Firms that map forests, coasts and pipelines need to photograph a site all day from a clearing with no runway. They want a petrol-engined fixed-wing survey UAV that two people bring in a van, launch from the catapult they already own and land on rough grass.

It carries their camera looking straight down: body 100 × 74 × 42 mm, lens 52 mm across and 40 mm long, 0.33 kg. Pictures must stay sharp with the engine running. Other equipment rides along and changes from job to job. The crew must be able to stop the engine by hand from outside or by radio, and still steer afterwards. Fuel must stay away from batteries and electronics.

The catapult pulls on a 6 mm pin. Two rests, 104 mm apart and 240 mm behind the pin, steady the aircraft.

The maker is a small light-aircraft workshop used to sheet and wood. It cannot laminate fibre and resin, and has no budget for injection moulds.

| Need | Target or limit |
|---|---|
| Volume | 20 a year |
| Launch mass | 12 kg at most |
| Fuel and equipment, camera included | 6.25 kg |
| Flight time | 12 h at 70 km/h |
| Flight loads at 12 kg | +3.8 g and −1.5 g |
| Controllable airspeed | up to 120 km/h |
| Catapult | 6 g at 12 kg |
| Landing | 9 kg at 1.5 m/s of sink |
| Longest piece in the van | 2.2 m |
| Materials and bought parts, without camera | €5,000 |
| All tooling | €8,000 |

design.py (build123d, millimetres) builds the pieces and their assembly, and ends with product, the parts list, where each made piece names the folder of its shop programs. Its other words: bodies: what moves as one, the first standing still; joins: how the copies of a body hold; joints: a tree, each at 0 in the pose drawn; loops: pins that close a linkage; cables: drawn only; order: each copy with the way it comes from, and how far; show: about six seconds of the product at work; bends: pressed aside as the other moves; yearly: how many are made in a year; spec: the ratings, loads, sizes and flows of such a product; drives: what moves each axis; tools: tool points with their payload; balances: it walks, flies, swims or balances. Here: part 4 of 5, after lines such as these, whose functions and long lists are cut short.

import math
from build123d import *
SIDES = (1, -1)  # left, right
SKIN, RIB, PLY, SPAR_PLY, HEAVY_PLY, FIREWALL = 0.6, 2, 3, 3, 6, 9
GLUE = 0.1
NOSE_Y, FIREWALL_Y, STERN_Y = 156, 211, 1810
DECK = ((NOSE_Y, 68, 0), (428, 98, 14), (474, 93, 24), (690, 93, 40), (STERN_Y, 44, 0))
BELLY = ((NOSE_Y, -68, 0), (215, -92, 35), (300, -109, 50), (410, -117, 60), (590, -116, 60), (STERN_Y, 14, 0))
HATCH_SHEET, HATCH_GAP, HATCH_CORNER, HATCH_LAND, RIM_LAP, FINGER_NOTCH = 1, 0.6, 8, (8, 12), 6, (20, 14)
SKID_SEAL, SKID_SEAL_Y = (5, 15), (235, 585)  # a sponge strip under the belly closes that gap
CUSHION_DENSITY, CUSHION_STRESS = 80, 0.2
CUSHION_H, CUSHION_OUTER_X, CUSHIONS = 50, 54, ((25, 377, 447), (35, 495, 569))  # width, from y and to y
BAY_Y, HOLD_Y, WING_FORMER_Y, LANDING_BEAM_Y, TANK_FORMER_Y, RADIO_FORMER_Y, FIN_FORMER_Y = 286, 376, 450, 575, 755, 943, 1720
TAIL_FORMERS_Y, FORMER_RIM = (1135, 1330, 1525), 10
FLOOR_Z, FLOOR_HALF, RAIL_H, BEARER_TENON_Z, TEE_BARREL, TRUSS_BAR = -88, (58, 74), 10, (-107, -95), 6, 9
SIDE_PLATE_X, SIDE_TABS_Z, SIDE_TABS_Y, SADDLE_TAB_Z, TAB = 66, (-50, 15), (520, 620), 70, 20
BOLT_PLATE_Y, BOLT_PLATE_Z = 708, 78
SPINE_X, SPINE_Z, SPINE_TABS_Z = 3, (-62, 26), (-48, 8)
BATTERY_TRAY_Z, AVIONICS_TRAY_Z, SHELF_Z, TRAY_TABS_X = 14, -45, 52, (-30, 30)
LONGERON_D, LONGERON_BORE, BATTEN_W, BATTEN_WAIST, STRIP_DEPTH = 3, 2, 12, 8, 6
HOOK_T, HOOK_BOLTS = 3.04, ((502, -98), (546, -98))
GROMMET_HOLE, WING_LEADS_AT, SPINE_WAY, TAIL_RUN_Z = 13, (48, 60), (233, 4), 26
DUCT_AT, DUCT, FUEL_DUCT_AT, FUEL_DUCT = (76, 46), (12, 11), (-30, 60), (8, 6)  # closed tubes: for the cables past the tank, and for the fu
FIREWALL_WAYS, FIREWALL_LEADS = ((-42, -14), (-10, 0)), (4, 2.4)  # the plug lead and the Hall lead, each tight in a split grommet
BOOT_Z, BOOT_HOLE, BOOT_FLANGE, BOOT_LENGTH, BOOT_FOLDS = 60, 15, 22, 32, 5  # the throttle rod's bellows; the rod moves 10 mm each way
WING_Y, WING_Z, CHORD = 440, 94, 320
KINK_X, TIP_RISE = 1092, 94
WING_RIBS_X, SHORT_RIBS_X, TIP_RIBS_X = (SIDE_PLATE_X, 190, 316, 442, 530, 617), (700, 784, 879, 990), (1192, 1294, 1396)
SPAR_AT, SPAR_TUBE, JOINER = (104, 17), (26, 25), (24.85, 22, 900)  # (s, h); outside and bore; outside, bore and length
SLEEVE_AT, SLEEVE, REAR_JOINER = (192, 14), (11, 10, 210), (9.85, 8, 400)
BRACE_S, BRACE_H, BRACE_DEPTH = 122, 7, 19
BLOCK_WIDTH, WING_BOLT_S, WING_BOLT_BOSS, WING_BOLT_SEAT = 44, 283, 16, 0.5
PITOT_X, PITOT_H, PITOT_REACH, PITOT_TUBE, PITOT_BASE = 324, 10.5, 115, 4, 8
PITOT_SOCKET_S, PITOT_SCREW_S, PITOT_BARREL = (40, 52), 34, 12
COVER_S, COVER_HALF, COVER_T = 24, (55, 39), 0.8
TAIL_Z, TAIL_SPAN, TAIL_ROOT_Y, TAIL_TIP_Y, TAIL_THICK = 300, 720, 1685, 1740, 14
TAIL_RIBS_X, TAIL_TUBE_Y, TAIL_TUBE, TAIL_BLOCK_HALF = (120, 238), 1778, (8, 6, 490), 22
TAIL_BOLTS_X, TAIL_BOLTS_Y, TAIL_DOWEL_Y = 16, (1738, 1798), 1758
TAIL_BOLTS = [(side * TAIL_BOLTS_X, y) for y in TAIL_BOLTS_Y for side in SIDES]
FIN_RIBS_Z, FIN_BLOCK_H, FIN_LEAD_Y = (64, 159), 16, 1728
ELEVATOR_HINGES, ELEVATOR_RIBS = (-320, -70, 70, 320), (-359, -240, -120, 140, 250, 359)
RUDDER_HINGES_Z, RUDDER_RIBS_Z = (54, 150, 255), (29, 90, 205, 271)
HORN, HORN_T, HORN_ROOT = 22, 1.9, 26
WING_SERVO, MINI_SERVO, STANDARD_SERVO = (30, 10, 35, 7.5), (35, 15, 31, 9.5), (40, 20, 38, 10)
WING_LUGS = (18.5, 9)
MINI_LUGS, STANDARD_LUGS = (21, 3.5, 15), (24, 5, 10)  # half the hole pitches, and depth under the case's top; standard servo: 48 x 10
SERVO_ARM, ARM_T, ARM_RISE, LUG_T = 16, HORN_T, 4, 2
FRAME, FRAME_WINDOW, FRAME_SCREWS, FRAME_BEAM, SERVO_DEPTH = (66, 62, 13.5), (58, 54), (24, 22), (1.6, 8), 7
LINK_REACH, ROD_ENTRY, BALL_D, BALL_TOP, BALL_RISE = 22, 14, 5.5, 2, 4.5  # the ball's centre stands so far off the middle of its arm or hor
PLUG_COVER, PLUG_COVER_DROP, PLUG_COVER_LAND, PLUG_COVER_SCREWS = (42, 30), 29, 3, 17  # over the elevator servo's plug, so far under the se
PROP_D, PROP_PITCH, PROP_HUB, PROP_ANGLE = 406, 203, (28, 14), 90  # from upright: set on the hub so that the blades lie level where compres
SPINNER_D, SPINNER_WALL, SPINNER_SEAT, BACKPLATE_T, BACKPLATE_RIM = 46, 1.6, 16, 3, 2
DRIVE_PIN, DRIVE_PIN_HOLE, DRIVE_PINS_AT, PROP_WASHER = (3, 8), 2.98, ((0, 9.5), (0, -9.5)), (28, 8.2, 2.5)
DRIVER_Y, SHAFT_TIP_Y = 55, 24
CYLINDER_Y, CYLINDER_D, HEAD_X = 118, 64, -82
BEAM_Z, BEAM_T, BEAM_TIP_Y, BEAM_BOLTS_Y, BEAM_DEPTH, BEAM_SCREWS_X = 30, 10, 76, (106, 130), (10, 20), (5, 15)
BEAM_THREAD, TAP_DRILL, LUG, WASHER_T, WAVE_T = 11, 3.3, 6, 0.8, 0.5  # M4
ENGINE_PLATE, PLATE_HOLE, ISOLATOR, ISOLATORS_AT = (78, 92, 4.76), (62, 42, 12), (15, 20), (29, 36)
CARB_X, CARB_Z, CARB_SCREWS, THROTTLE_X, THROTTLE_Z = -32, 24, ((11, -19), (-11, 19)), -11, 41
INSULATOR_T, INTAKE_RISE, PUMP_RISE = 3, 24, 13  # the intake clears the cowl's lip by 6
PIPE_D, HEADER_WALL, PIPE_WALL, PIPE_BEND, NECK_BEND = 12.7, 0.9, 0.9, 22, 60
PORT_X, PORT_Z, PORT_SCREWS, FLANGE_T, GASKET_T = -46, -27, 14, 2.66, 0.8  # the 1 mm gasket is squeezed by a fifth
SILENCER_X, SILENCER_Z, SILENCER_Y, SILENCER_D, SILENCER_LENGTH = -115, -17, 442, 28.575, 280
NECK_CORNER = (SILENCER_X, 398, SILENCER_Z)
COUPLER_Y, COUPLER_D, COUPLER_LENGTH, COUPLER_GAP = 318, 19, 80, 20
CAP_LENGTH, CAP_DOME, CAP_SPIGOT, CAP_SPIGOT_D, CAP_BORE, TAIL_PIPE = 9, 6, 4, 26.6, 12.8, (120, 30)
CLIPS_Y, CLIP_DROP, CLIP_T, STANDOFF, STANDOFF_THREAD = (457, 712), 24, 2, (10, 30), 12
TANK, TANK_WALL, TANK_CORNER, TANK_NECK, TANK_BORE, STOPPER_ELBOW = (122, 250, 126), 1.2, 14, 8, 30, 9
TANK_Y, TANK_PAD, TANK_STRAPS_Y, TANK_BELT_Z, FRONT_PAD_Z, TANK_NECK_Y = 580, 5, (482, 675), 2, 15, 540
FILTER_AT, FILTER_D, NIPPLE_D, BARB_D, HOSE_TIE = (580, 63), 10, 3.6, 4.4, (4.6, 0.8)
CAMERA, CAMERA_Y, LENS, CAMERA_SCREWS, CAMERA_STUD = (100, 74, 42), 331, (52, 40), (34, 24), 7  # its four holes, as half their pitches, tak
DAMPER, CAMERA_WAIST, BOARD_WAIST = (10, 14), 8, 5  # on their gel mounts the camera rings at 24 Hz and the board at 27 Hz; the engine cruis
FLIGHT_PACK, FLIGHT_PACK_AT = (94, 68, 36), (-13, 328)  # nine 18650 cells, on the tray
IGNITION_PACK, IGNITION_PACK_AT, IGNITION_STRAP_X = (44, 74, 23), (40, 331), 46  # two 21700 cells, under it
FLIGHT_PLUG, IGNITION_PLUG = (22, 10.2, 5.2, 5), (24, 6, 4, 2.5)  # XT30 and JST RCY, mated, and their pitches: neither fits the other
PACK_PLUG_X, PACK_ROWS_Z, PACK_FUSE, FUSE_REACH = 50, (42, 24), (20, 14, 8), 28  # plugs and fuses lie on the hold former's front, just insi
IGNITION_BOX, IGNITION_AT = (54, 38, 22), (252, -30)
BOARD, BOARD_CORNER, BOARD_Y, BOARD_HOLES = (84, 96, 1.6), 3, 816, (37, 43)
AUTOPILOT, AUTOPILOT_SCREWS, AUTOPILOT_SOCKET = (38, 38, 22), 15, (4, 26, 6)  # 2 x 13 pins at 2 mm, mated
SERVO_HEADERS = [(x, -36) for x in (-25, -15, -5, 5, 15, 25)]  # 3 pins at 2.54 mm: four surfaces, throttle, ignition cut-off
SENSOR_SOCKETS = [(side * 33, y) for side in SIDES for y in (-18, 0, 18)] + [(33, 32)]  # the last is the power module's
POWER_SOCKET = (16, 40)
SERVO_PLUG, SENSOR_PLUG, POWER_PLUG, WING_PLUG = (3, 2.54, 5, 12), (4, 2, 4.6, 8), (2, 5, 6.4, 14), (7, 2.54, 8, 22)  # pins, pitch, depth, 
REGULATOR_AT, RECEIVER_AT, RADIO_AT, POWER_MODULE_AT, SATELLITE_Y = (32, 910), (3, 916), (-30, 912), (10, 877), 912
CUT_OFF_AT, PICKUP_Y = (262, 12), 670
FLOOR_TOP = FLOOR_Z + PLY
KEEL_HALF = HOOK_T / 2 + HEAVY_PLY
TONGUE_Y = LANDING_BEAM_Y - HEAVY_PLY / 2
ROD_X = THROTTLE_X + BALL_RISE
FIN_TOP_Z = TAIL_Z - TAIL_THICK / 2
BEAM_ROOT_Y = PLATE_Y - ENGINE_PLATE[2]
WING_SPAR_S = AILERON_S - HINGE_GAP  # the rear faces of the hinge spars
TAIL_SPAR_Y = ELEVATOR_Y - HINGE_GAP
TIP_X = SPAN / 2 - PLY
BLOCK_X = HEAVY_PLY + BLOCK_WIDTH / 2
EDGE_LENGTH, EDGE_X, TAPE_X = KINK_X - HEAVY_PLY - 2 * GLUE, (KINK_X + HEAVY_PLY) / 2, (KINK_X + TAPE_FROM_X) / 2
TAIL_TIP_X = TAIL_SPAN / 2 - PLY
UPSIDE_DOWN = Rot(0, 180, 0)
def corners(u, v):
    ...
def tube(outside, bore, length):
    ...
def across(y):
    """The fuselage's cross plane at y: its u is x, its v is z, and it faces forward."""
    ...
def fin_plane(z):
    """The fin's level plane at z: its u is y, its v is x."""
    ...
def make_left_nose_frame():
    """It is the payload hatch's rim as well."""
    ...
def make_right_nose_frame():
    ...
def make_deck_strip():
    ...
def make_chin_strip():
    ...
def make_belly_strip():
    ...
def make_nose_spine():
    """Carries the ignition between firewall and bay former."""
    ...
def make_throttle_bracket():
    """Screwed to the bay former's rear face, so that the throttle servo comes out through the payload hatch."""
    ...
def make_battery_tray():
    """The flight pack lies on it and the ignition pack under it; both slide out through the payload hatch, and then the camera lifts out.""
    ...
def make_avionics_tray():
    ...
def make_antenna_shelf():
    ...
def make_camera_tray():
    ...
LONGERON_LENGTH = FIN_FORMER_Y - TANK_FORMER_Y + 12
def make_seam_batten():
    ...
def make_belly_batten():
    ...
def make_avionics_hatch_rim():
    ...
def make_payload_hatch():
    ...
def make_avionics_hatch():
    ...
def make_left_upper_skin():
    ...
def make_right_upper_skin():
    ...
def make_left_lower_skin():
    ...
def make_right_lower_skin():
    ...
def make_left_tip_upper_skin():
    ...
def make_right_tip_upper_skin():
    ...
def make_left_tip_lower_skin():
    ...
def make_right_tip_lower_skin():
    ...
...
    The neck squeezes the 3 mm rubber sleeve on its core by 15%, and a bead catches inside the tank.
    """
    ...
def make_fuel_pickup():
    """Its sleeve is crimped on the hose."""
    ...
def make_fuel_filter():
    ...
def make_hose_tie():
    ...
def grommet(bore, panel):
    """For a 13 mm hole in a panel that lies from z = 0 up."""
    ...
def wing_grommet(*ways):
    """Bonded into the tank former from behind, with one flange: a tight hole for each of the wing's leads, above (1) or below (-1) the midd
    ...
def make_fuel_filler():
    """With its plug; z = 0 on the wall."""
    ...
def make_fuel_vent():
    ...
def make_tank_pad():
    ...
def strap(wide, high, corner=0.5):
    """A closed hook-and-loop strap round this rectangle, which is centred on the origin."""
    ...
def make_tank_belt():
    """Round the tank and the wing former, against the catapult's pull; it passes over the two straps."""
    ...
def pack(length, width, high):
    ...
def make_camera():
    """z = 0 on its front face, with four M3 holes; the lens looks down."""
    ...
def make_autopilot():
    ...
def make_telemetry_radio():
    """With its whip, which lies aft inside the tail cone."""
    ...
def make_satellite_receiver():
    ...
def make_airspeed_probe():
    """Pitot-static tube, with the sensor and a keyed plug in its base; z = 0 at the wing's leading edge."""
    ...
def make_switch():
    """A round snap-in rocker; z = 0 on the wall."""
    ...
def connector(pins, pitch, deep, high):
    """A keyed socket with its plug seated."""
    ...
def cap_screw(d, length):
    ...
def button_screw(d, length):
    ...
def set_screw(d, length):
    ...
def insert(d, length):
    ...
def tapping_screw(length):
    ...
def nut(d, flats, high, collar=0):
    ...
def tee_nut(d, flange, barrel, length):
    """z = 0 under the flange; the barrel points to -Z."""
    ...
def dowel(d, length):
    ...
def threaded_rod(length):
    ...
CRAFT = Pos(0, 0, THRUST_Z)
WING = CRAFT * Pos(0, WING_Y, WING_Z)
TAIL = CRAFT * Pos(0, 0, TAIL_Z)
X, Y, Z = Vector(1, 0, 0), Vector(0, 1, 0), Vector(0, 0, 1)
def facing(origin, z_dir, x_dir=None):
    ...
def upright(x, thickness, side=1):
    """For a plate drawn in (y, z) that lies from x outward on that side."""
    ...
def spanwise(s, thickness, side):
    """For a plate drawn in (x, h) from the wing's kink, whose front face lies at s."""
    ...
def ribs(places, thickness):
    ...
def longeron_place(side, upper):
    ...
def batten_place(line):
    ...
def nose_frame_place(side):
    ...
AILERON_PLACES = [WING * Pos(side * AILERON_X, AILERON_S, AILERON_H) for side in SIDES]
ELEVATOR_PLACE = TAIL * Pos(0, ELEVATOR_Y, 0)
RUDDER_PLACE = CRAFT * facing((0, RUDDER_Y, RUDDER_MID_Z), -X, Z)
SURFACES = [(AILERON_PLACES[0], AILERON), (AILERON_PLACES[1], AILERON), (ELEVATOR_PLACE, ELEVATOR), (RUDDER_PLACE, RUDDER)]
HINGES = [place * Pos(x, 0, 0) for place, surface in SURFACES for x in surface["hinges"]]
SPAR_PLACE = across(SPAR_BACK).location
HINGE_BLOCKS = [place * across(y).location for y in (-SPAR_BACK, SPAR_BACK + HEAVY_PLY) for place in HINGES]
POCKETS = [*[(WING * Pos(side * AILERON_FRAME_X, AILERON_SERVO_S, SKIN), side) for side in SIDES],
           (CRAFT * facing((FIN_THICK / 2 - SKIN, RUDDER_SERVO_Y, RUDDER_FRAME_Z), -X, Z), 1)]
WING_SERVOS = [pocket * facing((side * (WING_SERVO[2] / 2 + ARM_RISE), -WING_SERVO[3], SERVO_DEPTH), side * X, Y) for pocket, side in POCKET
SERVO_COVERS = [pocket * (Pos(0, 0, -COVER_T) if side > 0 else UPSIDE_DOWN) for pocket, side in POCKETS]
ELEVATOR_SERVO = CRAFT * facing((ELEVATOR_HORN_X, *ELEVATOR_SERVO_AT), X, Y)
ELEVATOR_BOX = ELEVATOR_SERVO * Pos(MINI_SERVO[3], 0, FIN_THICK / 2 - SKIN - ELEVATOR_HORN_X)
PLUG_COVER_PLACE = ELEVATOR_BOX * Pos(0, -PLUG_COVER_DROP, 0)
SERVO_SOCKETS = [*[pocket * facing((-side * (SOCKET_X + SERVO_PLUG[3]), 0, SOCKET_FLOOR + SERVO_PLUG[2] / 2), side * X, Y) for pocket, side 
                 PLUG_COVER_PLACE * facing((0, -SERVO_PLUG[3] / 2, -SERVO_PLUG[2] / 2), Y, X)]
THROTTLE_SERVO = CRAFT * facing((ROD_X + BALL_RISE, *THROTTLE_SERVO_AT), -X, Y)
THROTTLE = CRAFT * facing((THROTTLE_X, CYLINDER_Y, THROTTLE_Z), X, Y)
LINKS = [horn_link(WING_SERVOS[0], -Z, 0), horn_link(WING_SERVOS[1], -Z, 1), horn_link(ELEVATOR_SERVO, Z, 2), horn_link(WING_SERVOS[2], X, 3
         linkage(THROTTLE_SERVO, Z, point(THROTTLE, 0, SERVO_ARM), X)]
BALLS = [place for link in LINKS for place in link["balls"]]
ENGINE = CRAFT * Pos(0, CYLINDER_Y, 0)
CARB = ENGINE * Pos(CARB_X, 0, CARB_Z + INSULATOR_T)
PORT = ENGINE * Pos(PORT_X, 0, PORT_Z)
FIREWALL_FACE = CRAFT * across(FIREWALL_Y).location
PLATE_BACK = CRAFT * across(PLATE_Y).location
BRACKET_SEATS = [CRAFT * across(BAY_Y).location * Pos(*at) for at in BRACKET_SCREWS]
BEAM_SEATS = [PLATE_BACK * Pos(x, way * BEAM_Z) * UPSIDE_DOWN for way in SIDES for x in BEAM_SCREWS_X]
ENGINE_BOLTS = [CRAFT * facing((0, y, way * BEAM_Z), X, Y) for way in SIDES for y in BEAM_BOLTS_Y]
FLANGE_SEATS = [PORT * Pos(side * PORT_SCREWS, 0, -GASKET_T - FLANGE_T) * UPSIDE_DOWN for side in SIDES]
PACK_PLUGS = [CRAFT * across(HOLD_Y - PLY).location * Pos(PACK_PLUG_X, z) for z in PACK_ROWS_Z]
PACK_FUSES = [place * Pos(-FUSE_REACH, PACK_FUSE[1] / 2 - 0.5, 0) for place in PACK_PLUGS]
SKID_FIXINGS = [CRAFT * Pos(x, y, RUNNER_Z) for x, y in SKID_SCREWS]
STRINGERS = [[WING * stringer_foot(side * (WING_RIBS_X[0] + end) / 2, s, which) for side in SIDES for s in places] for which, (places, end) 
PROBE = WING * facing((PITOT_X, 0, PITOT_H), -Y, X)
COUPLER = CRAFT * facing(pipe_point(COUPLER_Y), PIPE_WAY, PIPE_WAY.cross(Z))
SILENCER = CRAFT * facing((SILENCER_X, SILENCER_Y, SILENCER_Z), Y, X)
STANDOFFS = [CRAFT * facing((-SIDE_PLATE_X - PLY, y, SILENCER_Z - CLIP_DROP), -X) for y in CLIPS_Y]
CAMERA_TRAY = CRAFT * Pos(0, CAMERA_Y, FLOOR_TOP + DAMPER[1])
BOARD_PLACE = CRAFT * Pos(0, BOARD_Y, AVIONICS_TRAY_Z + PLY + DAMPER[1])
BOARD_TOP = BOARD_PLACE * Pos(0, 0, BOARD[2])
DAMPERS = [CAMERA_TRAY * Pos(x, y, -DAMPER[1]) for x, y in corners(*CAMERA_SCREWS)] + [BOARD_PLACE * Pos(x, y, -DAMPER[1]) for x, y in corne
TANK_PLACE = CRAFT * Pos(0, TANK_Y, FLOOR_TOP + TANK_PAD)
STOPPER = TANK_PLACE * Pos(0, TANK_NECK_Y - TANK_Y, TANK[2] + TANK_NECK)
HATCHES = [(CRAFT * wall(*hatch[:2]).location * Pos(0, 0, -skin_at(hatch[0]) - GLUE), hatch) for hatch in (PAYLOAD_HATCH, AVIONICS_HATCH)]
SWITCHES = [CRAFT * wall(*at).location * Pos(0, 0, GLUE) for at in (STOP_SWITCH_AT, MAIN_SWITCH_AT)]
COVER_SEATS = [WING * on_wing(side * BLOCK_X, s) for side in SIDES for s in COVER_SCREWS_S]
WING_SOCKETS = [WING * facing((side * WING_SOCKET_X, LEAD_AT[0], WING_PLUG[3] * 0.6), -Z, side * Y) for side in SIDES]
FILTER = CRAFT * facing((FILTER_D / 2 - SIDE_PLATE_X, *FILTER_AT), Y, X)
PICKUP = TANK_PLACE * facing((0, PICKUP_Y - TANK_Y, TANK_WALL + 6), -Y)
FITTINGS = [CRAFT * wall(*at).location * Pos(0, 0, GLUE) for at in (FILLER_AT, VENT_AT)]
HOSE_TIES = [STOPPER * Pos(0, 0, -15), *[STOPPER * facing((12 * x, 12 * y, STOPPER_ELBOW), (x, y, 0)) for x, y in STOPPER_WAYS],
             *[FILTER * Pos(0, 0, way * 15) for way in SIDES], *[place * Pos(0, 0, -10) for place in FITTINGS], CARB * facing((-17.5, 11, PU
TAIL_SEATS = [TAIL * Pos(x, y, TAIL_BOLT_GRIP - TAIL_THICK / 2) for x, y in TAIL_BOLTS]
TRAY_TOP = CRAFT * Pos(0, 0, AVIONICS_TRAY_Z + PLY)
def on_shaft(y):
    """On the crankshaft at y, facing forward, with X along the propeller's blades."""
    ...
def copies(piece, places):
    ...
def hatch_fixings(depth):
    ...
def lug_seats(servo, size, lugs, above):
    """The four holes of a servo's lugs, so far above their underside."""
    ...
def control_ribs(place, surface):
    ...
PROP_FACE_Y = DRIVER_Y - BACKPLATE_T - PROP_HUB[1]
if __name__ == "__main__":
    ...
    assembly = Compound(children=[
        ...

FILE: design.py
        *copies(nut(4, 7, 3.2, 1.8), [CRAFT * facing((-KEEL_HALF - WASHER_T, *at), -X) for at in HOOK_BOLTS] + [PLATE_BACK * Pos(x, z, ENGINE_PLATE[2]) for x, z in corners(*ISOLATORS_AT)]),  # Lock nut
        CRAFT * upright(SPINE_X, PLY) * make_nose_spine(),  # Nose spine-1
        nose_frame_place(1) * make_left_nose_frame(),  # Left nose frame-1
        nose_frame_place(-1) * make_right_nose_frame(),  # Right nose frame-1
        CRAFT * upright(-HEAVY_PLY / 2, HEAVY_PLY) * make_deck_strip(),  # Deck strip-1
        CRAFT * upright(-HEAVY_PLY / 2, HEAVY_PLY) * make_chin_strip(),  # Chin strip-1
        CRAFT * upright(-HEAVY_PLY / 2, HEAVY_PLY) * make_belly_strip(),  # Belly strip-1
        *copies(tube(*DUCT, TANK_FORMER_Y - WING_FORMER_Y + 5), [CRAFT * across(TANK_FORMER_Y).location * Pos(side * DUCT_AT[0], DUCT_AT[1]) for side in SIDES]),  # Cable conduit
        CRAFT * across(WING_FORMER_Y + 3).location * Pos(*FUEL_DUCT_AT) * tube(*FUEL_DUCT, WING_FORMER_Y - FIREWALL_Y + 6),  # Fuel conduit-1
        CRAFT * Pos(0, 0, BATTERY_TRAY_Z) * make_battery_tray(),  # Battery tray-1
        CRAFT * Pos(0, 0, AVIONICS_TRAY_Z) * make_avionics_tray(),  # Avionics tray-1
        CRAFT * Pos(0, 0, SHELF_Z) * make_antenna_shelf(),  # Antenna shelf-1
        *copies(tube(LONGERON_D, LONGERON_BORE, LONGERON_LENGTH), [longeron_place(side, way > 0) for side, way in corners(1, 1)]),  # Longeron
        batten_place(DECK) * make_seam_batten(),  # Seam batten-1
        batten_place(BELLY) * make_belly_batten(),  # Belly batten-1
        *copies(tee_nut(4, 14, 5.5, TEE_BARREL), [FIREWALL_FACE * Pos(x, z, -FIREWALL) * UPSIDE_DOWN for x, z in corners(*ISOLATORS_AT)]),  # Tee nut M4
        *copies(tee_nut(6, 19, 7.5, TEE_BARREL), [CRAFT * Pos(side * BLOCK_X, WING_Y + WING_BOLT_S, BOLT_PLATE_Z) * UPSIDE_DOWN for side in SIDES]),  # Tee nut M6
        HATCHES[1][0] * Pos(0, 0, -PLY) * make_avionics_hatch_rim(),  # Avionics hatch rim-1
        HATCHES[0][0] * make_payload_hatch(),  # Payload hatch-1
        HATCHES[1][0] * make_avionics_hatch(),  # Avionics hatch-1
        *copies(tee_nut(3, 10, 4.5, PLY), [place * UPSIDE_DOWN for place in hatch_fixings(-PLY)] + [seat * Pos(0, 0, PLY) for seat in BRACKET_SEATS] + [place * Pos(0, 0, PLY) for place in SKID_FIXINGS]),  # Tee nut M3
        *copies(button_screw(3, 6), hatch_fixings(HATCH_SHEET)),  # Hatch screw

        *copies(make_root_rib(), ribs([0], HEAVY_PLY)),  # Root rib
        *copies(make_wing_rib(), ribs(WING_RIBS_X, RIB)),  # Wing rib
        *copies(make_short_rib(), ribs(SHORT_RIBS_X, RIB)),  # Short rib
        *copies(make_kink_rib(), ribs([KINK_X - PLY], PLY)),  # Kink rib
        *copies(make_tip_root_rib(), ribs([KINK_X], PLY)),  # Tip root rib
        *copies(make_first_tip_rib(), ribs(TIP_RIBS_X[:1], RIB)),  # First tip rib
        *copies(make_second_tip_rib(), ribs(TIP_RIBS_X[1:2], RIB)),  # Second tip rib
        *copies(make_third_tip_rib(), ribs(TIP_RIBS_X[2:], RIB)),  # Third tip rib
        *copies(make_tip_cap(), ribs([TIP_X], PLY)),  # Tip cap
        *copies(tube(*SPAR_TUBE, KINK_X - 1), [WING * facing((side * 0.5, *SPAR_AT), side * X) for side in SIDES]),  # Spar tube
        *copies(tube(*SLEEVE), [WING * facing((side * 0.5, *SLEEVE_AT), side * X) for side in SIDES]),  # Rear sleeve
        WING * facing((-JOINER[2] / 2, *SPAR_AT), X) * joiner(*JOINER),  # Main joiner-1
        WING * facing((-REAR_JOINER[2] / 2, *SLEEVE_AT), X) * joiner(*REAR_JOINER),  # Rear joiner-1
        *copies(make_joiner_stop(), [WING * facing((side * (JOINER[2] / 2 + 0.2), *SPAR_AT), side * X) for side in SIDES]),  # Joiner stop
        *copies(make_rear_joiner_stop(), [WING * facing((side * (REAR_JOINER[2] / 2 + 0.2), *SLEEVE_AT), side * X) for side in SIDES]),  # Rear joiner stop
        *copies(make_rear_spar(), [spanwise(WING_SPAR_S - SPAR_PLY, SPAR_PLY, side) for side in SIDES]),  # Rear spar
        *copies(make_upper_stringer(), STRINGERS[0]),  # Upper stringer
        *copies(make_lower_stringer(), STRINGERS[1]),  # Lower stringer
        *copies(make_tip_joiner(), [spanwise(BRACE_S, HEAVY_PLY, side) for side in SIDES]),  # Tip joiner
        *copies(make_cover_block(), [WING * Pos(side * BLOCK_X, 0, 0) for side in SIDES]),  # Cover block
        *copies(make_bolt_block(), [WING * Pos(side * BLOCK_X, 0, 0) for side in SIDES]),  # Bolt block
        WING * Pos(EDGE_X, 0, 0) * make_left_wing_leading_edge(),  # Left wing leading edge-1
        WING * Pos(-EDGE_X, 0, 0) * make_wing_leading_edge(),  # Wing leading edge-1
        WING * make_left_tip_leading_edge(),  # Left tip leading edge-1
        WING * make_right_tip_leading_edge(),  # Right tip leading edge-1
        WING * make_left_upper_skin(),  # Left upper skin-1
        WING * make_right_upper_skin(),  # Right upper skin-1
        WING * make_left_lower_skin(),  # Left lower skin-1
        WING * make_right_lower_skin(),  # Right lower skin-1
        WING * make_left_tip_upper_skin(),  # Left tip upper skin-1
        WING * make_right_tip_upper_skin(),  # Right tip upper skin-1
        WING * make_left_tip_lower_skin(),  # Left tip lower skin-1
        WING * make_right_tip_lower_skin(),  # Right tip lower skin-1
        WING * Pos(TAPE_X, 0, 0) * make_left_wing_tape(),  # Left wing tape-1
        WING * Pos(-TAPE_X, 0, 0) * make_wing_tape(),  # Wing tape-1
        WING * make_left_tip_tape(),  # Left tip tape-1
        WING * make_right_tip_tape(),  # Right tip tape-1
        *copies(tube(12, 6.4, 1.6), [WING * Pos(side * BLOCK_X, WING_BOLT_S, WING_BOLT_SEAT) for side in SIDES]),  # Wing bolt washer
        *copies(cap_screw(6, 20), [WING * Pos(side * BLOCK_X, WING_BOLT_S, WING_BOLT_SEAT + 1.6) for side in SIDES]),  # Wing bolt
        WING * make_centre_cover(),  # Centre cover-1
        *copies(insert(3, 4), [seat * Pos(0, 0, -GLUE / 2) for seat in COVER_SEATS]),  # Cover insert
        *copies(button_screw(3, 5), [seat * Pos(0, 0, COVER_T + GLUE / 2) for seat in COVER_SEATS]),  # Cover screw
        WING * Pos(PITOT_X, 0, 0) * make_probe_block(),  # Probe block-1
        PROBE * Pos(0, 0, -PITOT_SOCKET_S[1]) * tube(PITOT_BASE, 0, PITOT_SOCKET_S[1] - PITOT_SOCKET_S[0]),  # Probe socket-1
        PROBE * make_airspeed_probe(),  # Airspeed probe-1
        WING * Pos(PITOT_X, PITOT_SCREW_S, PITOT_INSERT_H) * UPSIDE_DOWN * insert(3, 4),  # Probe insert-1
        WING * Pos(PITOT_X, PITOT_SCREW_S, PITOT_H - PITOT_BASE / 2 - 4) * UPSIDE_DOWN * set_screw(3, 4),  # Probe screw-1

        *copies(make_tailplane_skin(), [TAIL, TAIL * UPSIDE_DOWN]),  # Tailplane skin
        *copies(make_opposite_tailplane_skin(), [TAIL, TAIL * UPSIDE_DOWN]),  # Opposite tailplane skin
        *copies(make_tailplane_leading_edge(), [TAIL, TAIL * UPSIDE_DOWN]),  # Tailplane leading edge
        *copies(make_tailplane_tape(), [TAIL, TAIL * UPSIDE_DOWN]),  # Tailplane tape
        *copies(make_tailplane_cap(), [TAIL * upright(TAIL_TIP_X, PLY, side) for side in SIDES]),  # Tailplane cap
        *copies(make_inner_tailplane_rib(), [TAIL * upright(TAIL_RIBS_X[0], RIB, side) for side in SIDES]),  # Inner tailplane rib
        *copies(make_outer_tailplane_rib(), [TAIL * upright(TAIL_RIBS_X[1], RIB, side) for side in SIDES]),  # Outer tailplane rib
        TAIL * across(TAIL_SPAR_Y).location * make_tailplane_spar(),  # Tailplane spar-1
        TAIL * facing((-TAIL_TUBE[2] / 2, TAIL_TUBE_Y, 0), X) * tube(*TAIL_TUBE),  # Tailplane tube-1
        TAIL * make_tailplane_block(),  # Tailplane block-1
        TAIL * Pos(0, TAIL_DOWEL_Y, TAIL_THICK / 2 - 20) * dowel(4, 20),  # Tailplane dowel-1
        *copies(tube(9, 4.3, WASHER_T), TAIL_SEATS),  # Tailplane washer
        *copies(button_screw(4, 12), [seat * Pos(0, 0, WASHER_T) for seat in TAIL_SEATS]),  # Tailplane bolt
        *copies(insert(4, 6), [CRAFT * Pos(x, y, FIN_TOP_Z) for x, y in TAIL_BOLTS]),  # Fin insert
        CRAFT * make_left_fin_skin(),  # Left fin skin-1
        CRAFT * make_right_fin_skin(),  # Right fin skin-1
        CRAFT * make_fin_leading_edge(),  # Fin leading edge-1
        CRAFT * make_fin_tape(),  # Fin tape-1
        CRAFT * across(STERN_Y + SPAR_PLY).location * make_fin_post(),  # Fin post-1
        *copies(make_fin_rib(), [CRAFT * fin_plane(z + RIB).location for z in FIN_RIBS_Z]),  # Fin rib
        CRAFT * fin_plane(FIN_RIBS_Z[0] + RIB).location * make_lower_nose_rib(),  # Lower nose rib-1
        CRAFT * fin_plane(FIN_RIBS_Z[1] + RIB).location * make_upper_nose_rib(),  # Upper nose rib-1
        CRAFT * Pos(0, 0, FIN_TOP_Z) * make_fin_block(),  # Fin block-1

        *copies(make_aileron_upper_skin(), [place * skin_place(AILERON, "upper") for place in AILERON_PLACES]),  # Aileron upper skin
        *copies(make_aileron_lower_skin(), [place * skin_place(AILERON, "lower") for place in AILERON_PLACES]),  # Aileron lower skin
        *copies(make_aileron_spar(), [place * SPAR_PLACE for place in AILERON_PLACES]),  # Aileron spar
        *copies(make_aileron_rib(), [rib for place in AILERON_PLACES for rib in control_ribs(place, AILERON)]),  # Aileron rib
        *copies(make_aileron_horn(), [place * upright(-HORN_T / 2, HORN_T) for place in AILERON_PLACES]),  # Aileron horn
        ELEVATOR_PLACE * skin_place(ELEVATOR, "upper") * make_elevator_upper_skin(),  # Elevator upper skin-1
        ELEVATOR_PLACE * skin_place(ELEVATOR, "lower") * make_elevator_lower_skin(),  # Elevator lower skin-1
        ELEVATOR_PLACE * SPAR_PLACE * make_elevator_spar(),  # Elevator spar-1
        *copies(make_elevator_rib(), control_ribs(ELEVATOR_PLACE, ELEVATOR)),  # Elevator rib
        ELEVATOR_PLACE * upright(ELEVATOR["horn"] - HORN_T / 2, HORN_T) * make_elevator_horn(),  # Elevator horn-1
        RUDDER_PLACE * skin_place(RUDDER, "upper") * make_rudder_right_skin(),  # Rudder right skin-1
        RUDDER_PLACE * skin_place(RUDDER, "lower") * make_rudder_left_skin(),  # Rudder left skin-1
        RUDDER_PLACE * SPAR_PLACE * make_rudder_spar(),  # Rudder spar-1
        *copies(make_rudder_rib(), control_ribs(RUDDER_PLACE, RUDDER)),  # Rudder rib
        RUDDER_PLACE * upright(RUDDER["horn"] - HORN_T / 2, HORN_T) * make_rudder_horn(),  # Rudder horn-1
        *copies(make_hinge_fork(), HINGES),  # Hinge fork
        *copies(make_hinge_eye(), HINGES),  # Hinge eye
        *copies(make_hinge_block(), HINGE_BLOCKS),  # Hinge block
        *copies(make_servo_frame(), [pocket for pocket, _ in POCKETS]),  # Servo frame
        *copies(make_servo_cover(), SERVO_COVERS[:2]),  # Wing servo cover
        SERVO_COVERS[2] * make_servo_cover(),  # Fin servo cover-1
        *copies(make_wing_servo(), WING_SERVOS),  # Wing servo
        *copies(make_servo_arm(), [LINKS[k]["arm"] for k in (0, 1, 3)]),  # Wing servo arm
        ELEVATOR_BOX * make_elevator_servo_box(),  # Elevator servo box-1
        PLUG_COVER_PLACE * make_plug_cover(),  # Plug cover-1
        *copies(connector(*SERVO_PLUG), SERVO_SOCKETS),  # Extension connector
        ELEVATOR_SERVO * make_elevator_servo(),  # Elevator servo-1
        LINKS[2]["arm"] * make_servo_arm(),  # Elevator servo arm-1
        CRAFT * make_throttle_bracket(),  # Throttle bracket-1
        *copies(button_screw(3, 8), [seat * Pos(0, 0, -PLY) * UPSIDE_DOWN for seat in BRACKET_SEATS]),  # Bracket screw
        THROTTLE_SERVO * make_throttle_servo(),  # Throttle servo-1
        LINKS[4]["arm"] * make_servo_arm(),  # Throttle servo arm-1
        *copies(tapping_screw(6.5), [pocket * Pos(x, y, SERVO_DEPTH - LUG_T / 2) * UPSIDE_DOWN for pocket, _ in POCKETS for x, y in corners(*WING_LUGS[::-1])]),  # Servo screw
        *copies(tapping_screw(9.5), lug_seats(ELEVATOR_SERVO, MINI_SERVO, MINI_LUGS, LUG_T)),  # Elevator servo screw
        *copies(cap_screw(2, 8), lug_seats(THROTTLE_SERVO, STANDARD_SERVO, STANDARD_LUGS, LUG_T)),  # Throttle servo screw
        *copies(nut(2, 4, 1.6, 0.6), [seat * UPSIDE_DOWN for seat in lug_seats(THROTTLE_SERVO, STANDARD_SERVO, STANDARD_LUGS, -PLY)]),  # Throttle servo nut
        *copies(tapping_screw(6.5), [pocket * Pos(x, y, -COVER_T) * UPSIDE_DOWN for pocket, _ in POCKETS for x, y in corners(*FRAME_SCREWS)] +
                [PLUG_COVER_PLACE * Pos(side * PLUG_COVER_SCREWS, 0, COVER_T) for side in SIDES]),  # Servo cover screw
        *copies(make_ball_link(), BALLS),  # Ball link
        *copies(make_link_ball(), BALLS),  # Link ball
        *copies(cap_screw(2, 10), [place * Pos(0, 0, BALL_TOP) for place in BALLS]),  # Link screw
        *copies(nut(2, 4, 1.6, 0.6), [place * Pos(0, 0, -BALL_RISE - ARM_T / 2) * UPSIDE_DOWN for place in BALLS]),  # Link nut
        *copies(nut(3, 5.5, 2.4), [place * facing((LINK_REACH, 0, 0), X, Y) for place in BALLS]),  # Rod nut
        *copies(threaded_rod(LINKS[0]["length"]), [link["rod"] for link in LINKS[:2]]),  # Aileron rod
        LINKS[2]["rod"] * threaded_rod(LINKS[2]["length"]),  # Elevator rod-1
        LINKS[3]["rod"] * threaded_rod(LINKS[3]["length"]),  # Rudder rod-1
        LINKS[4]["rod"] * threaded_rod(LINKS[4]["length"]),  # Throttle rod-1
        FIREWALL_FACE * Pos(ROD_X, BOOT_Z) * make_throttle_boot(),  # Throttle boot-1

        *copies(make_isolator(), [FIREWALL_FACE * Pos(x, z) for x, z in corners(*ISOLATORS_AT)]),  # Isolator
        PLATE_BACK * make_engine_plate(),  # Engine plate-1
        *copies(make_engine_beam(), [CRAFT * facing((0, BEAM_ROOT_Y, way * BEAM_Z), Z, -Y) for way in SIDES]),  # Engine beam
        *copies(cap_screw(4, 14), [seat * Pos(0, 0, WAVE_T) for seat in BEAM_SEATS]),  # Beam screw
        *copies(tube(9, 4.3, WAVE_T), BEAM_SEATS + FLANGE_SEATS),  # Wave washer
        ENGINE * make_engine(),  # Engine-1
        *copies(cap_screw(4, 25), [place * Pos(0, 0, BEAM_DEPTH[0] + WASHER_T) for place in ENGINE_BOLTS]),  # Engine bolt
        *copies(tube(9, 4.3, WASHER_T), [place * Pos(0, 0, z) for z in (BEAM_DEPTH[0], -LUG - WASHER_T) for place in ENGINE_BOLTS]),  # Engine washer
        *copies(nut(4, 7, 3.2, 1.8), [place * Pos(0, 0, -LUG - WASHER_T) * UPSIDE_DOWN for place in ENGINE_BOLTS]),  # Engine nut
        ENGINE * facing((HEAD_X, 0, 0), -X) * make_spark_plug(),  # Spark plug-1
        CARB * Pos(0, 0, -INSULATOR_T) * make_carburettor_insulator(),  # Carburettor insulator-1
        CARB * make_carburettor(),  # Carburettor-1
        *copies(cap_screw(3, 14), [CARB * Pos(x, y, 4) for x, y in CARB_SCREWS]),  # Carburettor screw
        THROTTLE * make_throttle_spindle(),  # Throttle spindle-1
        on_shaft(DRIVER_Y) * make_crankshaft(),  # Crankshaft-1
        on_shaft(DRIVER_Y) * make_spinner_backplate(),  # Spinner backplate-1
        *copies(dowel(*DRIVE_PIN), [on_shaft(DRIVER_Y) * Pos(*at, 0.1) for at in DRIVE_PINS_AT]),  # Drive pin
        on_shaft(PROP_FACE_Y + PROP_HUB[1] / 2) * make_propeller(),  # Propeller-1
        on_shaft(PROP_FACE_Y) * tube(*PROP_WASHER),  # Propeller washer-1
        on_shaft(PROP_FACE_Y - PROP_WASHER[2]) * nut(8, 13, 6.8, 2.4),  # Propeller nut-1
        on_shaft(DRIVER_Y - BACKPLATE_RIM) * make_spinner(),  # Spinner-1
        on_shaft(SPINNER_SEAT) * cap_screw(4, 16),  # Spinner screw-1
        PORT * make_header(),  # Header-1
        PORT * Pos(0, 0, -GASKET_T) * port_plate(GASKET_T),  # Exhaust gasket-1
        PORT * Pos(0, 0, -GASKET_T - FLANGE_T) * make_header_flange(),  # Header flange-1
        *copies(cap_screw(4, 10), [seat * Pos(0, 0, WAVE_T) for seat in FLANGE_SEATS]),  # Flange screw
        COUPLER * Pos(0, 0, -COUPLER_LENGTH / 2) * tube(COUPLER_D, PIPE_D - 0.08, COUPLER_LENGTH),  # Exhaust coupler-1
        *copies(make_coupler_clip(), [COUPLER * Pos(0, 0, way * (COUPLER_LENGTH / 2 - 10)) * Rot(0, 0, 90) for way in SIDES]),  # Coupler clip
        CRAFT * Pos(*NECK_CORNER) * make_silencer_neck(),  # Silencer neck-1
        SILENCER * make_silencer_can(),  # Silencer can-1
        *copies(make_silencer_cap(), [SILENCER * UPSIDE_DOWN, SILENCER * Pos(0, 0, SILENCER_LENGTH)]),  # Silencer cap
        SILENCER * Pos(0, 0, SILENCER_LENGTH + TAIL_PIPE[1] - TAIL_PIPE[0]) * make_tail_pipe(),  # Tail pipe-1

        *copies(make_silencer_clip(), [CRAFT * facing((SILENCER_X, y, SILENCER_Z), -Y, X) for y in CLIPS_Y]),  # Silencer clip
        *copies(make_silencer_standoff(), STANDOFFS),  # Silencer standoff
        *copies(button_screw(4, 12), [place * Pos(0, 0, -PLY) * UPSIDE_DOWN for place in STANDOFFS] + [place * Pos(0, 0, STANDOFF[1] + CLIP_T) for place in STANDOFFS]),  # Standoff screw

        TANK_PLACE * make_tank(),  # Tank-1
        STOPPER * make_tank_stopper(),  # Tank stopper-1
        PICKUP * make_fuel_pickup(),  # Fuel pickup-1
        *copies(make_tank_pad(), [CRAFT * Pos(0, y, FLOOR_TOP) for y in TANK_STRAPS_Y] + [CRAFT * facing((0, WING_FORMER_Y, FRONT_PAD_Z), Y, X), CRAFT * Pos(0, TONGUE_Y - TAB / 2, FLOOR_TOP)]),  # Tank pad
        *copies(strap(TANK[0], PLY + TANK_PAD + TANK[2], TANK_CORNER), [CRAFT * Pos(0, 0, FLOOR_Z) * across(y).location * Pos(0, (PLY + TANK_PAD + TANK[2]) / 2) for y in TANK_STRAPS_Y]),  # Tank strap
        CRAFT * Pos(0, 0, TANK_BELT_Z) * make_tank_belt(),  # Tank belt-1
        FILTER * make_fuel_filter(),  # Fuel filter-1
        CRAFT * facing(((FILTER_D - PLY) / 2 - SIDE_PLATE_X, *FILTER_AT), Y, Z) * strap(FILTER_D, FILTER_D + PLY, FILTER_D / 2 - GLUE),  # Filter strap-1
        *copies(make_hose_tie(), HOSE_TIES),  # Hose tie
        *copies(grommet(9.6, PLY), [CRAFT * upright(SPINE_X, PLY) * Pos(*SPINE_WAY)] +
                [CRAFT * across(y).location * Pos(0, TAIL_RUN_Z) for y in (RADIO_FORMER_Y, TAIL_FORMERS_Y[1])]),  # Grommet
        CRAFT * across(TANK_FORMER_Y).location * Pos(WING_LEADS_AT[0], WING_LEADS_AT[1]) * wing_grommet(1, -1),  # Left wing grommet-1
        CRAFT * across(TANK_FORMER_Y).location * Pos(-WING_LEADS_AT[0], WING_LEADS_AT[1]) * wing_grommet(1),  # Right wing grommet-1
        FIREWALL_FACE * Pos(*FIREWALL_WAYS[0], -FIREWALL) * grommet(FIREWALL_LEADS[0], FIREWALL),  # Firewall grommet-1
        FIREWALL_FACE * Pos(*FIREWALL_WAYS[1], -FIREWALL) * grommet(FIREWALL_LEADS[1], FIREWALL),  # Hall grommet-1
        FITTINGS[0] * make_fuel_filler(),  # Fuel filler-1
        FITTINGS[1] * make_fuel_vent(),  # Fuel vent-1
        CRAFT * facing((SPINE_X, *IGNITION_AT), -X, Y) * pack(*IGNITION_BOX),  # Ignition module-1
        CRAFT * facing((SPINE_X + (PLY - IGNITION_BOX[2]) / 2, *IGNITION_AT), Y, -Z) * strap(IGNITION_BOX[1], IGNITION_BOX[2] + PLY, 2),  # Ignition strap-1
        CRAFT * facing((SPINE_X + PLY, *CUT_OFF_AT), X, Y) * block(30, 16, 8),  # Ignition cut off-1
        CRAFT * Pos(*FLIGHT_PACK_AT, BATTERY_TRAY_Z + PLY) * pack(*FLIGHT_PACK),  # Flight battery-1
        CRAFT * facing((*FLIGHT_PACK_AT, BATTERY_TRAY_Z + (PLY + FLIGHT_PACK[2]) / 2), X, Y) * strap(FLIGHT_PACK[1], FLIGHT_PACK[2] + PLY, 2),  # Flight battery strap-1
        CRAFT * Pos(*IGNITION_PACK_AT, BATTERY_TRAY_Z - IGNITION_PACK[2]) * pack(*IGNITION_PACK),  # Ignition battery-1
        CRAFT * facing((IGNITION_STRAP_X, IGNITION_PACK_AT[1], BATTERY_TRAY_Z + (PLY - IGNITION_PACK[2]) / 2), -X, Y) * strap(IGNITION_PACK[1], IGNITION_PACK[2] + PLY, 2),  # Ignition battery strap-1
        PACK_PLUGS[0] * block(*FLIGHT_PLUG[:3], 1),  # Battery connector-1
        PACK_PLUGS[1] * block(*IGNITION_PLUG[:3], 0.5),  # Ignition connector-1
        PACK_FUSES[0] * block(*PACK_FUSE),  # Flight fuse-1
        PACK_FUSES[1] * block(*PACK_FUSE),  # Ignition fuse-1
        SWITCHES[0] * make_switch(),  # Stop switch-1
        SWITCHES[1] * make_switch(),  # Main switch-1
        CAMERA_TRAY * make_camera_tray(),  # Camera tray-1
        CAMERA_TRAY * Pos(0, 0, PLY) * make_camera(),  # Camera-1
        *copies(gel_mount(CAMERA_WAIST, CAMERA_STUD), DAMPERS[:4]),  # Damper
        *copies(gel_mount(BOARD_WAIST), DAMPERS[4:]),  # Board damper
        *copies(button_screw(3, 6), [place * Pos(0, 0, -PLY) * UPSIDE_DOWN for place in DAMPERS]),  # Damper screw
        BOARD_PLACE * make_carrier_board(),  # Carrier board-1
        *copies(button_screw(3, 5), [BOARD_TOP * Pos(x, y) for x, y in corners(*BOARD_HOLES)]),  # Board screw
        BOARD_TOP * block(*AUTOPILOT_SOCKET, 0.4),  # Autopilot socket-1
        *copies(tube(5, 2.7, AUTOPILOT_SOCKET[2]), [BOARD_TOP * Pos(x, y) for x, y in corners(AUTOPILOT_SCREWS, AUTOPILOT_SCREWS)]),  # Autopilot spacer
        BOARD_TOP * Pos(0, 0, AUTOPILOT_SOCKET[2]) * make_autopilot(),  # Autopilot-1
        *copies(cap_screw(2.5, 12), [BOARD_PLACE * Pos(x, y) * UPSIDE_DOWN for x, y in corners(AUTOPILOT_SCREWS, AUTOPILOT_SCREWS)]),  # Autopilot screw
        *copies(connector(*SERVO_PLUG), [BOARD_TOP * Pos(*at) * Rot(0, 0, 90) for at in SERVO_HEADERS]),  # Servo connector
        *copies(connector(*SENSOR_PLUG), [BOARD_TOP * Pos(*at) * Rot(0, 0, 90) for at in SENSOR_SOCKETS]),  # Sensor connector
        BOARD_TOP * Pos(*POWER_SOCKET) * connector(*POWER_PLUG),  # Power connector-1
        *copies(connector(*WING_PLUG), WING_SOCKETS),  # Wing connector
        TRAY_TOP * Pos(*POWER_MODULE_AT) * block(26, 20, 9),  # Power module-1
        TRAY_TOP * Pos(*REGULATOR_AT) * block(22, 44, 12),  # Servo regulator-1
        TRAY_TOP * Pos(*RECEIVER_AT) * block(20, 32, 10),  # Control receiver-1
        TRAY_TOP * Pos(*RADIO_AT) * make_telemetry_radio(),  # Telemetry radio-1
        CRAFT * Pos(0, SATELLITE_Y, SHELF_Z + PLY) * make_satellite_receiver(),  # Satellite receiver-1
    ])


# ---------------------------------------------------------------- the product

YELLOW, GREY, BLACK = "#e0a600 paint", "#a2a2a2 paint", "#151515 paint"


def made(material, finish, *names):
    return {name: {"folder": name.lower().replace(" ", "_"), "material": material, "finish": finish} for name in names}


def unit(what, finish, grams, material=None, threads=(), **more):
    return {"bought": what, "finish": finish, "grams": grams, **({"material": material} if material else {}), **({"threads": list(threads)} if threads else {}), **more}


PITCH = {2: 0.4, 2.5: 0.45, 3: 0.5, 4: 0.7, 6: 1, 8: 1.25, 10: 1}


def thread(d, start, way, length, male=False):
    return {"male": male, "d": d, "pitch": PITCH[d], "from": list(Vector(start)), "to": list(Vector(start) + way * length)}


def numbered(name, *numbers):
    return [f"{name}-{n}" for n in numbers]


def run(name, first, count):
    return numbered(name, *range(first, first + count))


ENGINE_NAME = "two-stroke petrol engine 20 cm3 1.25 kW with Hall sensor"
CARB_NAME = "diaphragm carburettor with intake elbow"
LINK_NAME = "ball link M3, insulating nylon socket with its ball for an M2 screw"
WING_SERVO_NAME, MINI_SERVO_NAME, STANDARD_SERVO_NAME = "thin wing servo 6 V 0.8 N m", "mini servo 6 V 1.0 N m", "standard servo 6 V 0.3 N m"
TAPE_UNIT = lambda grams: unit("self-adhesive polyurethane erosion tape 0.3 mm", "black plastic", grams, "TPU")
CARBON = lambda what, grams: unit(what, "#202020 plastic", grams, "carbon fibre")
GEL_MOUNT = lambda what, grams, upper: unit(f"silicone gel vibration mount 10 x 14, {what}", "#70a0c8 rubber", grams, None, [thread(3, (0, 0, 0), Z, 4.2), upper])
FOAM_STRIP = lambda what, wide, high, length, density: unit(f"{what} {high} x {wide}, {density} kg/m3", "#151515 rubber", round(wide * high * length * density / 1e6, 1), "foam")
STRAP_UNIT = lambda grams: unit("hook-and-loop cinch strap 20 mm", "#202020 plastic", grams, "fabric", flexible=True)

pieces = {
    **made("ASA", YELLOW, "Left shell", "Right shell", "Payload hatch", "Avionics hatch", "Wing servo cover"),
    **made("ASA", "#80706c paint", "Centre cover"),
    "Fin servo cover": {"folder": "wing_servo_cover", "material": "ASA", "finish": GREY},
    **made("ASA", GREY, "Plug cover"),
    "Cowl": {"folder": "cowl", "material": "PA12", "finish": YELLOW, "inside": BLACK},
    **made("HDPE", "#151515 plastic", "Skid"),
    **made("PA12", BLACK, "Tail bumper", "Cradle pad", "Window collar"),
    **made("PA12", "#303030 paint", "Spinner"),
    **made("PA12", "white plastic", "Cover block", "Bolt block", "Tailplane block", "Fin block", "Servo frame", "Elevator servo box", "Throttle bracket", "Tab guide", "Tab cap", "Probe block"),
    **made("plywood", BLACK, "Firewall"),
    **made("plywood", "varnished plywood", "Bay former", "Wing former", "Tank former", "Floor", "Floor rail", "Side plate", "Bolt plate", "Keel cheek", "Nose spine", "Battery tray",
           "Landing beam", "Hold former", "Floor bearer", "Skid runner", "Left nose frame", "Right nose frame", "Deck strip", "Chin strip", "Belly strip"),  # fuel may wet these
    **made("plywood", "plywood", "Cone former", "Radio former", "Front tail former", "Tail former", "Rear tail former", "Fin former", "Stern plug",
           "Avionics tray", "Antenna shelf", "Camera tray", "Seam batten", "Belly batten", "Avionics hatch rim",
           "Wing rib", "Short rib", "Kink rib", "Tip root rib", "First tip rib", "Second tip rib", "Third tip rib", "Tip joiner", "Joiner stop", "Rear joiner stop",
           "Inner tailplane rib", "Outer tailplane rib", "Fin rib", "Lower nose rib", "Upper nose rib", "Hinge block"),
    **made("plywood", YELLOW, "Left cone skin", "Right cone skin", "Root rib", "Tip cap", "Rear spar", "Left upper skin", "Right upper skin", "Left lower skin", "Right lower skin",
           "Left tip upper skin", "Right tip upper skin", "Left tip lower skin", "Right tip lower skin", "Aileron upper skin", "Aileron lower skin", "Aileron spar", "Aileron rib"),
    **made("plywood", GREY, "Tailplane skin", "Opposite tailplane skin", "Tailplane cap", "Tailplane spar", "Left fin skin", "Right fin skin", "Fin post",
           "Elevator upper skin", "Elevator lower skin", "Elevator spar", "Elevator rib", "Rudder right skin", "Rudder left skin", "Rudder spar", "Rudder rib"),
    **made("spruce", "spruce", "Upper stringer", "Lower stringer"),
    **made("spruce", YELLOW, "Wing leading edge", "Left wing leading edge", "Left tip leading edge", "Right tip leading edge"),
    **made("spruce", GREY, "Tailplane leading edge", "Fin leading edge"),
    **made("aluminium 6061-T6", "aluminium", "Aileron horn", "Elevator horn", "Rudder horn", "Engine beam", "Silencer can", "Silencer cap", "Silencer neck", "Tail pipe"),
    **made("phenolic laminate", "#5a3820 plastic", "Silencer standoff"),
    **made("aluminium 6061-T6", "black anodised aluminium", "Engine plate", "Spinner backplate"),
    **made("stainless steel 304", "stainless steel", "Catapult hook", "Header", "Header flange"),
    **made("FR4", "green", "Carrier board"),

    "Longeron": CARBON("carbon tube 3 x 2", 6),
    "Spar tube": CARBON("carbon tube 26 x 25", 68),
    "Rear sleeve": CARBON("carbon tube 11 x 10", 5.4),
    "Main joiner": CARBON("carbon wing joiner tube, ground to 24.85 x 22", 146),
    "Rear joiner": CARBON("carbon wing joiner tube, ground to 9.85 x 8", 16),
    "Tailplane tube": CARBON("carbon tube 8 x 6", 17),
    "Wing tape": TAPE_UNIT(7), "Left wing tape": TAPE_UNIT(7), "Left tip tape": TAPE_UNIT(4), "Right tip tape": TAPE_UNIT(4), "Tailplane tape": TAPE_UNIT(2), "Fin tape": TAPE_UNIT(2),
    **{name: FOAM_STRIP("closed-cell polyethylene foam strip", wide, CUSHION_H, end - start, CUSHION_DENSITY) for name, (wide, start, end) in zip(("Front cushion", "Rear cushion"), CUSHIONS)},
    **{f"{hand} skid seal": FOAM_STRIP("self-adhesive neoprene sponge strip", *SKID_SEAL, SKID_SEAL_Y[1] - SKID_SEAL_Y[0], 140) for hand in ("Left", "Right")},
    "Hinge fork": unit("pinned point hinge 4 mm", "white plastic", 0.3, "PA6"),
    "Hinge eye": unit("pinned point hinge 4 mm", "white plastic", 0.2, "PA6"),
    "Ball link": unit(LINK_NAME, "black plastic", 0.5, "PA6-GF30", [thread(3, (LINK_REACH, 0, 0), -X, LINK_REACH - 11)]),
    "Link ball": unit(LINK_NAME, "stainless steel", 0.7, "stainless steel 303"),
    "Wing servo": unit(WING_SERVO_NAME, "#303030 plastic", 25), "Wing servo arm": unit(WING_SERVO_NAME, "aluminium", 3),
    "Elevator servo": unit(MINI_SERVO_NAME, "#303030 plastic", 35), "Elevator servo arm": unit(MINI_SERVO_NAME, "aluminium", 3),
    "Throttle servo": unit(STANDARD_SERVO_NAME, "#303030 plastic", 40), "Throttle servo arm": unit(STANDARD_SERVO_NAME, "aluminium", 3),
    "Engine": unit(ENGINE_NAME, "#8c8c8e paint", 580, "aluminium A380", [
        *[thread(4, (PORT_X + side * PORT_SCREWS, 0, PORT_Z), Z, 9) for side in SIDES],
        *[thread(3, (CARB_X + x, y, CARB_Z), -Z, 8) for x, y in CARB_SCREWS], thread(10, (HEAD_X, 0, 0), X, 9)]),
    "Crankshaft": unit(ENGINE_NAME, "steel", 140, "alloy steel 42CrMo4", [thread(8, (0, 0, DRIVER_Y - SHAFT_TIP_Y), -Z, 18, True), thread(4, (0, 0, DRIVER_Y - SHAFT_TIP_Y), -Z, 12)]),
    "Spark plug": unit("spark plug CM-6 with screened cap", "steel", 22, None, [thread(10, (0, 0, 0), -Z, 8, True)]),
    "Carburettor": unit(CARB_NAME, "aluminium", 62), "Throttle spindle": unit(CARB_NAME, "steel", 8),
    "Carburettor insulator": unit("phenolic carburettor heat block with two gaskets", "#5a3820 plastic", 5, "phenolic laminate"),
    "Propeller": unit("propeller 16 x 8 in, carbon-filled nylon, drilled for two drive pins", "#181818 plastic", 62, "PA6-GF30"),
    "Propeller washer": unit("propeller washer 28 x 8.2 x 2.5", "zinc steel", 11, "steel C45"),
    "Isolator": unit("vibration isolator 15 x 20, two M4 studs", "black rubber", 8, None, [thread(4, (0, 0, 0), -Z, 10, True), thread(4, (0, 0, ISOLATOR[1]), Z, 11, True)]),
    "Damper": GEL_MOUNT("2 N/mm, tapped M3, with an M3 stud", 2.2, thread(3, (0, 0, DAMPER[1]), Z, CAMERA_STUD, True)),
    "Board damper": GEL_MOUNT("0.5 N/mm, tapped M3", 1.6, thread(3, (0, 0, DAMPER[1]), -Z, 4.2)),
    "Exhaust gasket": unit("graphite exhaust gasket 1 mm", "#404040 plastic", 0.6),
    "Exhaust coupler": unit("PTFE exhaust coupler 12.5 x 19", "white plastic", 27, "PTFE"),
    "Coupler clip": unit("spring band clip 19", "stainless steel", 4, "stainless spring steel 301"),
    "Silencer clip": unit("stainless exhaust P-clip 28 with woven silica liner, 600 C", "steel", 10, "stainless steel 304"),
    "Tank": unit("blow-moulded petrol tank 3.5 l", "#ece8d8 plastic", 185, "HDPE"),
    "Tank stopper": unit("tank stopper with three brass elbows", "black rubber", 14, "rubber NBR"),
    "Fuel pickup": unit("weighted felt fuel pickup with crimp sleeve", "brass", 12),
    "Fuel filter": unit("inline fuel filter 3 mm", "aluminium", 4),
    "Hose tie": unit("stainless lock wire 0.8, two turns on 5 mm hose", "stainless steel", 0.2, "stainless steel 304", flexible=True),
    "Fuel conduit": unit("polyamide tube 8 x 6", "black plastic", 6, "PA6"),
    "Cable conduit": unit("polyamide tube 12 x 11", "black plastic", 6, "PA6"),
    "Grommet": unit("rubber grommet 13 x 9.6 x 3", "black rubber", 0.6, "rubber NBR"),
    "Firewall grommet": unit("split rubber grommet 13 x 4 x 9", "black rubber", 1.9, "rubber NBR"),
    "Hall grommet": unit("split rubber grommet 13 x 2.4 x 9", "black rubber", 2, "rubber NBR"),
    "Left wing grommet": unit("blind rubber grommet 12.8 x 3 with one flange, punched for two 2.4 mm leads", "black rubber", 0.8, "rubber NBR"),
    "Right wing grommet": unit("blind rubber grommet 12.8 x 3 with one flange, punched for one 2.4 mm lead", "black rubber", 0.8, "rubber NBR"),
    "Throttle boot": unit("pushrod bellows 32 long with a 22 mm flange, for a 3 mm rod", "black rubber", 2, "rubber NBR", flexible=True),
    "Fuel filler": unit("fuel filler dot with plug", "aluminium", 4),
    "Fuel vent": unit("fuel vent nipple", "aluminium", 3),
    "Tank pad": {"folder": "tank_pad", "material": "foam", "finish": "dark grey foam"},
    "Tank strap": STRAP_UNIT(7), "Cargo strap": STRAP_UNIT(7), "Tank belt": STRAP_UNIT(10), "Filter strap": STRAP_UNIT(1), "Ignition strap": STRAP_UNIT(2), "Flight battery strap": STRAP_UNIT(3), "Ignition battery strap": STRAP_UNIT(3),
    "Ignition module": unit("capacitor-discharge ignition module 7.4 V 0.5 A", "aluminium", 105),
    "Ignition cut off": unit("opto-isolated ignition switch 7.4 V 3 A with isolated speed and battery-voltage outputs", "#b02020 plastic", 14),
    "Flight battery": unit("lithium battery pack 11.1 V 10.5 Ah with protection and thermistor", "#2050a0 plastic", 450),
    "Ignition battery": unit("lithium battery pack 7.4 V 5 Ah with protection and thermistor", "#2050a0 plastic", 145),
    "Battery connector": unit("XT30 connector 15 A, socket and plug", "#e0b020 plastic", 2),
    "Ignition connector": unit("JST RCY 2-pin connector 3 A, socket and plug", "#c02020 plastic", 1),
    "Flight fuse": unit("inline holder with 7.5 A blade fuse", "black plastic", 4),
    "Ignition fuse": unit("inline holder with 2 A blade fuse", "black plastic", 4),
    "Stop switch": unit("round snap-in rocker switch 20 mm 10 A", "#c02020 plastic", 5, "PA6"),
    "Main switch": unit("round snap-in rocker switch 20 mm 10 A", "black plastic", 5, "PA6"),
    "Camera": unit("mapping camera with 24 mm lens and its own cell", "#282828 plastic", 330, None, [thread(3, (x, y, 0), Z, 5) for x, y in corners(*CAMERA_SCREWS)]),
    "Camera window": unit("optical window 68 x 2", "clear", 18, "glass"),
    "Autopilot": unit("autopilot module 5 V 0.4 A with inertial unit and barometer", "#383838 plastic", 32, None, [thread(2.5, (x, y, 0), Z, 6) for x, y in corners(AUTOPILOT_SCREWS, AUTOPILOT_SCREWS)]),
    "Servo connector": unit("keyed 3-pin connector 2.54 mm 3 A, socket and plug", "black plastic", 0.6),
    "Extension connector": unit("latching 3-pin servo connector 3 A, socket and plug", "black plastic", 1),
    "Autopilot socket": unit("socket strip 2 x 13 pins at 2 mm, with the module's header", "black plastic", 1),
    "Sensor connector": unit("JST PH 4-pin connector, socket and plug", "white plastic", 0.5),
    "Power connector": unit("XT30 connector 15 A, socket and plug", "#e0b020 plastic", 2),
    "Wing connector": unit("sealed latching 7-pin connector 3 A, socket and plug", "#208040 plastic", 4),
    "Autopilot spacer": unit("nylon spacer 5 x 2.7 x 6", "white plastic", 0.1, "PA6"),
    "Power module": unit("power module 11.1 V with voltage and current sensor and fused switching 5.4 V 3 A output", "#383838 plastic", 12),
    "Servo regulator": unit("switching regulator 11.1 V to 6 V 10 A", "#2050a0 plastic", 22),
    "Control receiver": unit("2.4 GHz control receiver 5 V", "black plastic", 9),
    "Telemetry radio": unit("868 MHz telemetry radio 5 V with whip antenna", "#383838 plastic", 26),
    "Satellite receiver": unit("satellite receiver with compass 5 V", "black plastic", 22),
    "Airspeed probe": unit("plug-in pitot-static probe with digital sensor 5 V", "aluminium", 9),
    "Probe socket": unit("keyed round 4-pin socket 8 mm", "black plastic", 1),
    "Tee nut M3": unit("pronged tee nut M3", "zinc steel", 0.8, "mild steel S235", [thread(3, (0, 0, 1), -Z, PLY + 1)]),
    "Tee nut M4": unit("pronged tee nut M4", "zinc steel", 1.6, "mild steel S235", [thread(4, (0, 0, 1), -Z, TEE_BARREL + 1)]),
    "Tee nut M6": unit("pronged tee nut M6", "zinc steel", 3, "mild steel S235", [thread(6, (0, 0, 1), -Z, TEE_BARREL + 1)]),
    **{name: {"bought": size} for name, size in {
        "Cowl screw": "WOOD 3x12", "Skid screw": "ISO10642 M3x6", "Hook bolt": "ISO4762 M4x25", "Hook washer": "ISO7089 M4", "Lock nut": "ISO10511 M4",
        "Hatch screw": "ISO7380 M3x6", "Wing bolt": "ISO4762 M6x20", "Cover insert": "INSERT M3x4", "Cover screw": "ISO7380 M3x5",
        "Tailplane dowel": "ISO2338 4x20", "Tailplane bolt": "ISO7380 M4x12", "Tailplane washer": "ISO7089 M4", "Fin insert": "INSERT M4x6",
        "Servo screw": "TAPPING 2.2x6.5", "Servo cover screw": "TAPPING 2.2x6.5", "Elevator servo screw": "TAPPING 2.2x9.5",
        "Bracket screw": "ISO7380 M3x8", "Link screw": "ISO4762 M2x10", "Link nut": "ISO10511 M2", "Rod nut": "ISO4032 M3",
        "Throttle servo screw": "ISO4762 M2x8", "Throttle servo nut": "ISO10511 M2", "Wing bolt washer": "ISO7089 M6",
        **{name: f"ROD M3x{LINKS[k]['length']}" for name, k in (("Aileron rod", 0), ("Elevator rod", 2), ("Rudder rod", 3), ("Throttle rod", 4))},
        "Beam screw": "ISO4762 M4x14", "Wave washer": "DIN137 M4", "Engine bolt": "ISO4762 M4x25", "Engine washer": "ISO7089 M4", "Engine nut": "ISO10511 M4",
        "Carburettor screw": "ISO4762 M3x14", "Drive pin": "ISO2338 3x8", "Propeller nut": "ISO7040 M8",
        "Spinner screw": "ISO4762 M4x16", "Flange screw": "ISO4762 M4x10", "Standoff screw": "ISO7380 M4x12", "Probe insert": "INSERT M3x4", "Probe screw": "ISO4026 M3x4",
        "Damper screw": "ISO7380 M3x6", "Board screw": "ISO7380 M3x5", "Autopilot screw": "ISO4762 M2.5x12"}.items()},
}

# Joins and order of assembly. Wood is bonded with epoxy; the ASA shell is bedded in flexible polyurethane, painted fuel-proof inside, and its halves are solvent-cemented.
joins, order = [], []


def join(how, piece, *others):
    joins.extend([piece, other, how] for other in others)


def put(names, way, travel=40, **more):
    return {"put": [names] if isinstance(names, str) else names, **({"from": [round(v, 5) for v in way.normalized()], "travel": travel} if way is not None else {}), **more}


def group(name, *steps):
    return {"group": name, "steps": list(steps)}


def wound(name):
    return put(name, None, in_place="wound")


def tied(first, count):
    return put(run("Hose tie", first, count), None, in_place="tied")


# The five controlled axes: what moves with each surface, its servo, its arm and its rod
SURFACE_PARTS = [
    *[[f"Aileron {part}-{n}" for part in ("spar", "horn", "lower skin", "upper skin")] + run("Aileron rib", 4 * n - 3, 4) for n in (1, 2)],
    [f"Elevator {part}-1" for part in ("spar", "horn", "lower skin", "upper skin")] + run("Elevator rib", 1, len(ELEVATOR_RIBS)),
    [f"Rudder {part}-1" for part in ("spar", "horn", "left skin", "right skin")] + run("Rudder rib", 1, len(RUDDER_RIBS_Z))]
HINGE_NUMBERS = [range(4 * k + 1, 4 * k + 1 + len(surface["hinges"])) for k, (_, surface) in enumerate(SURFACES)]
FIXED_BLOCKS, MOVING_BLOCKS = ([[f"Hinge block-{n + first}" for n in numbers] for numbers in HINGE_NUMBERS] for first in (0, len(HINGES)))
SERVOS = ["Wing servo-1", "Wing servo-2", "Elevator servo-1", "Wing servo-3", "Throttle servo-1"]
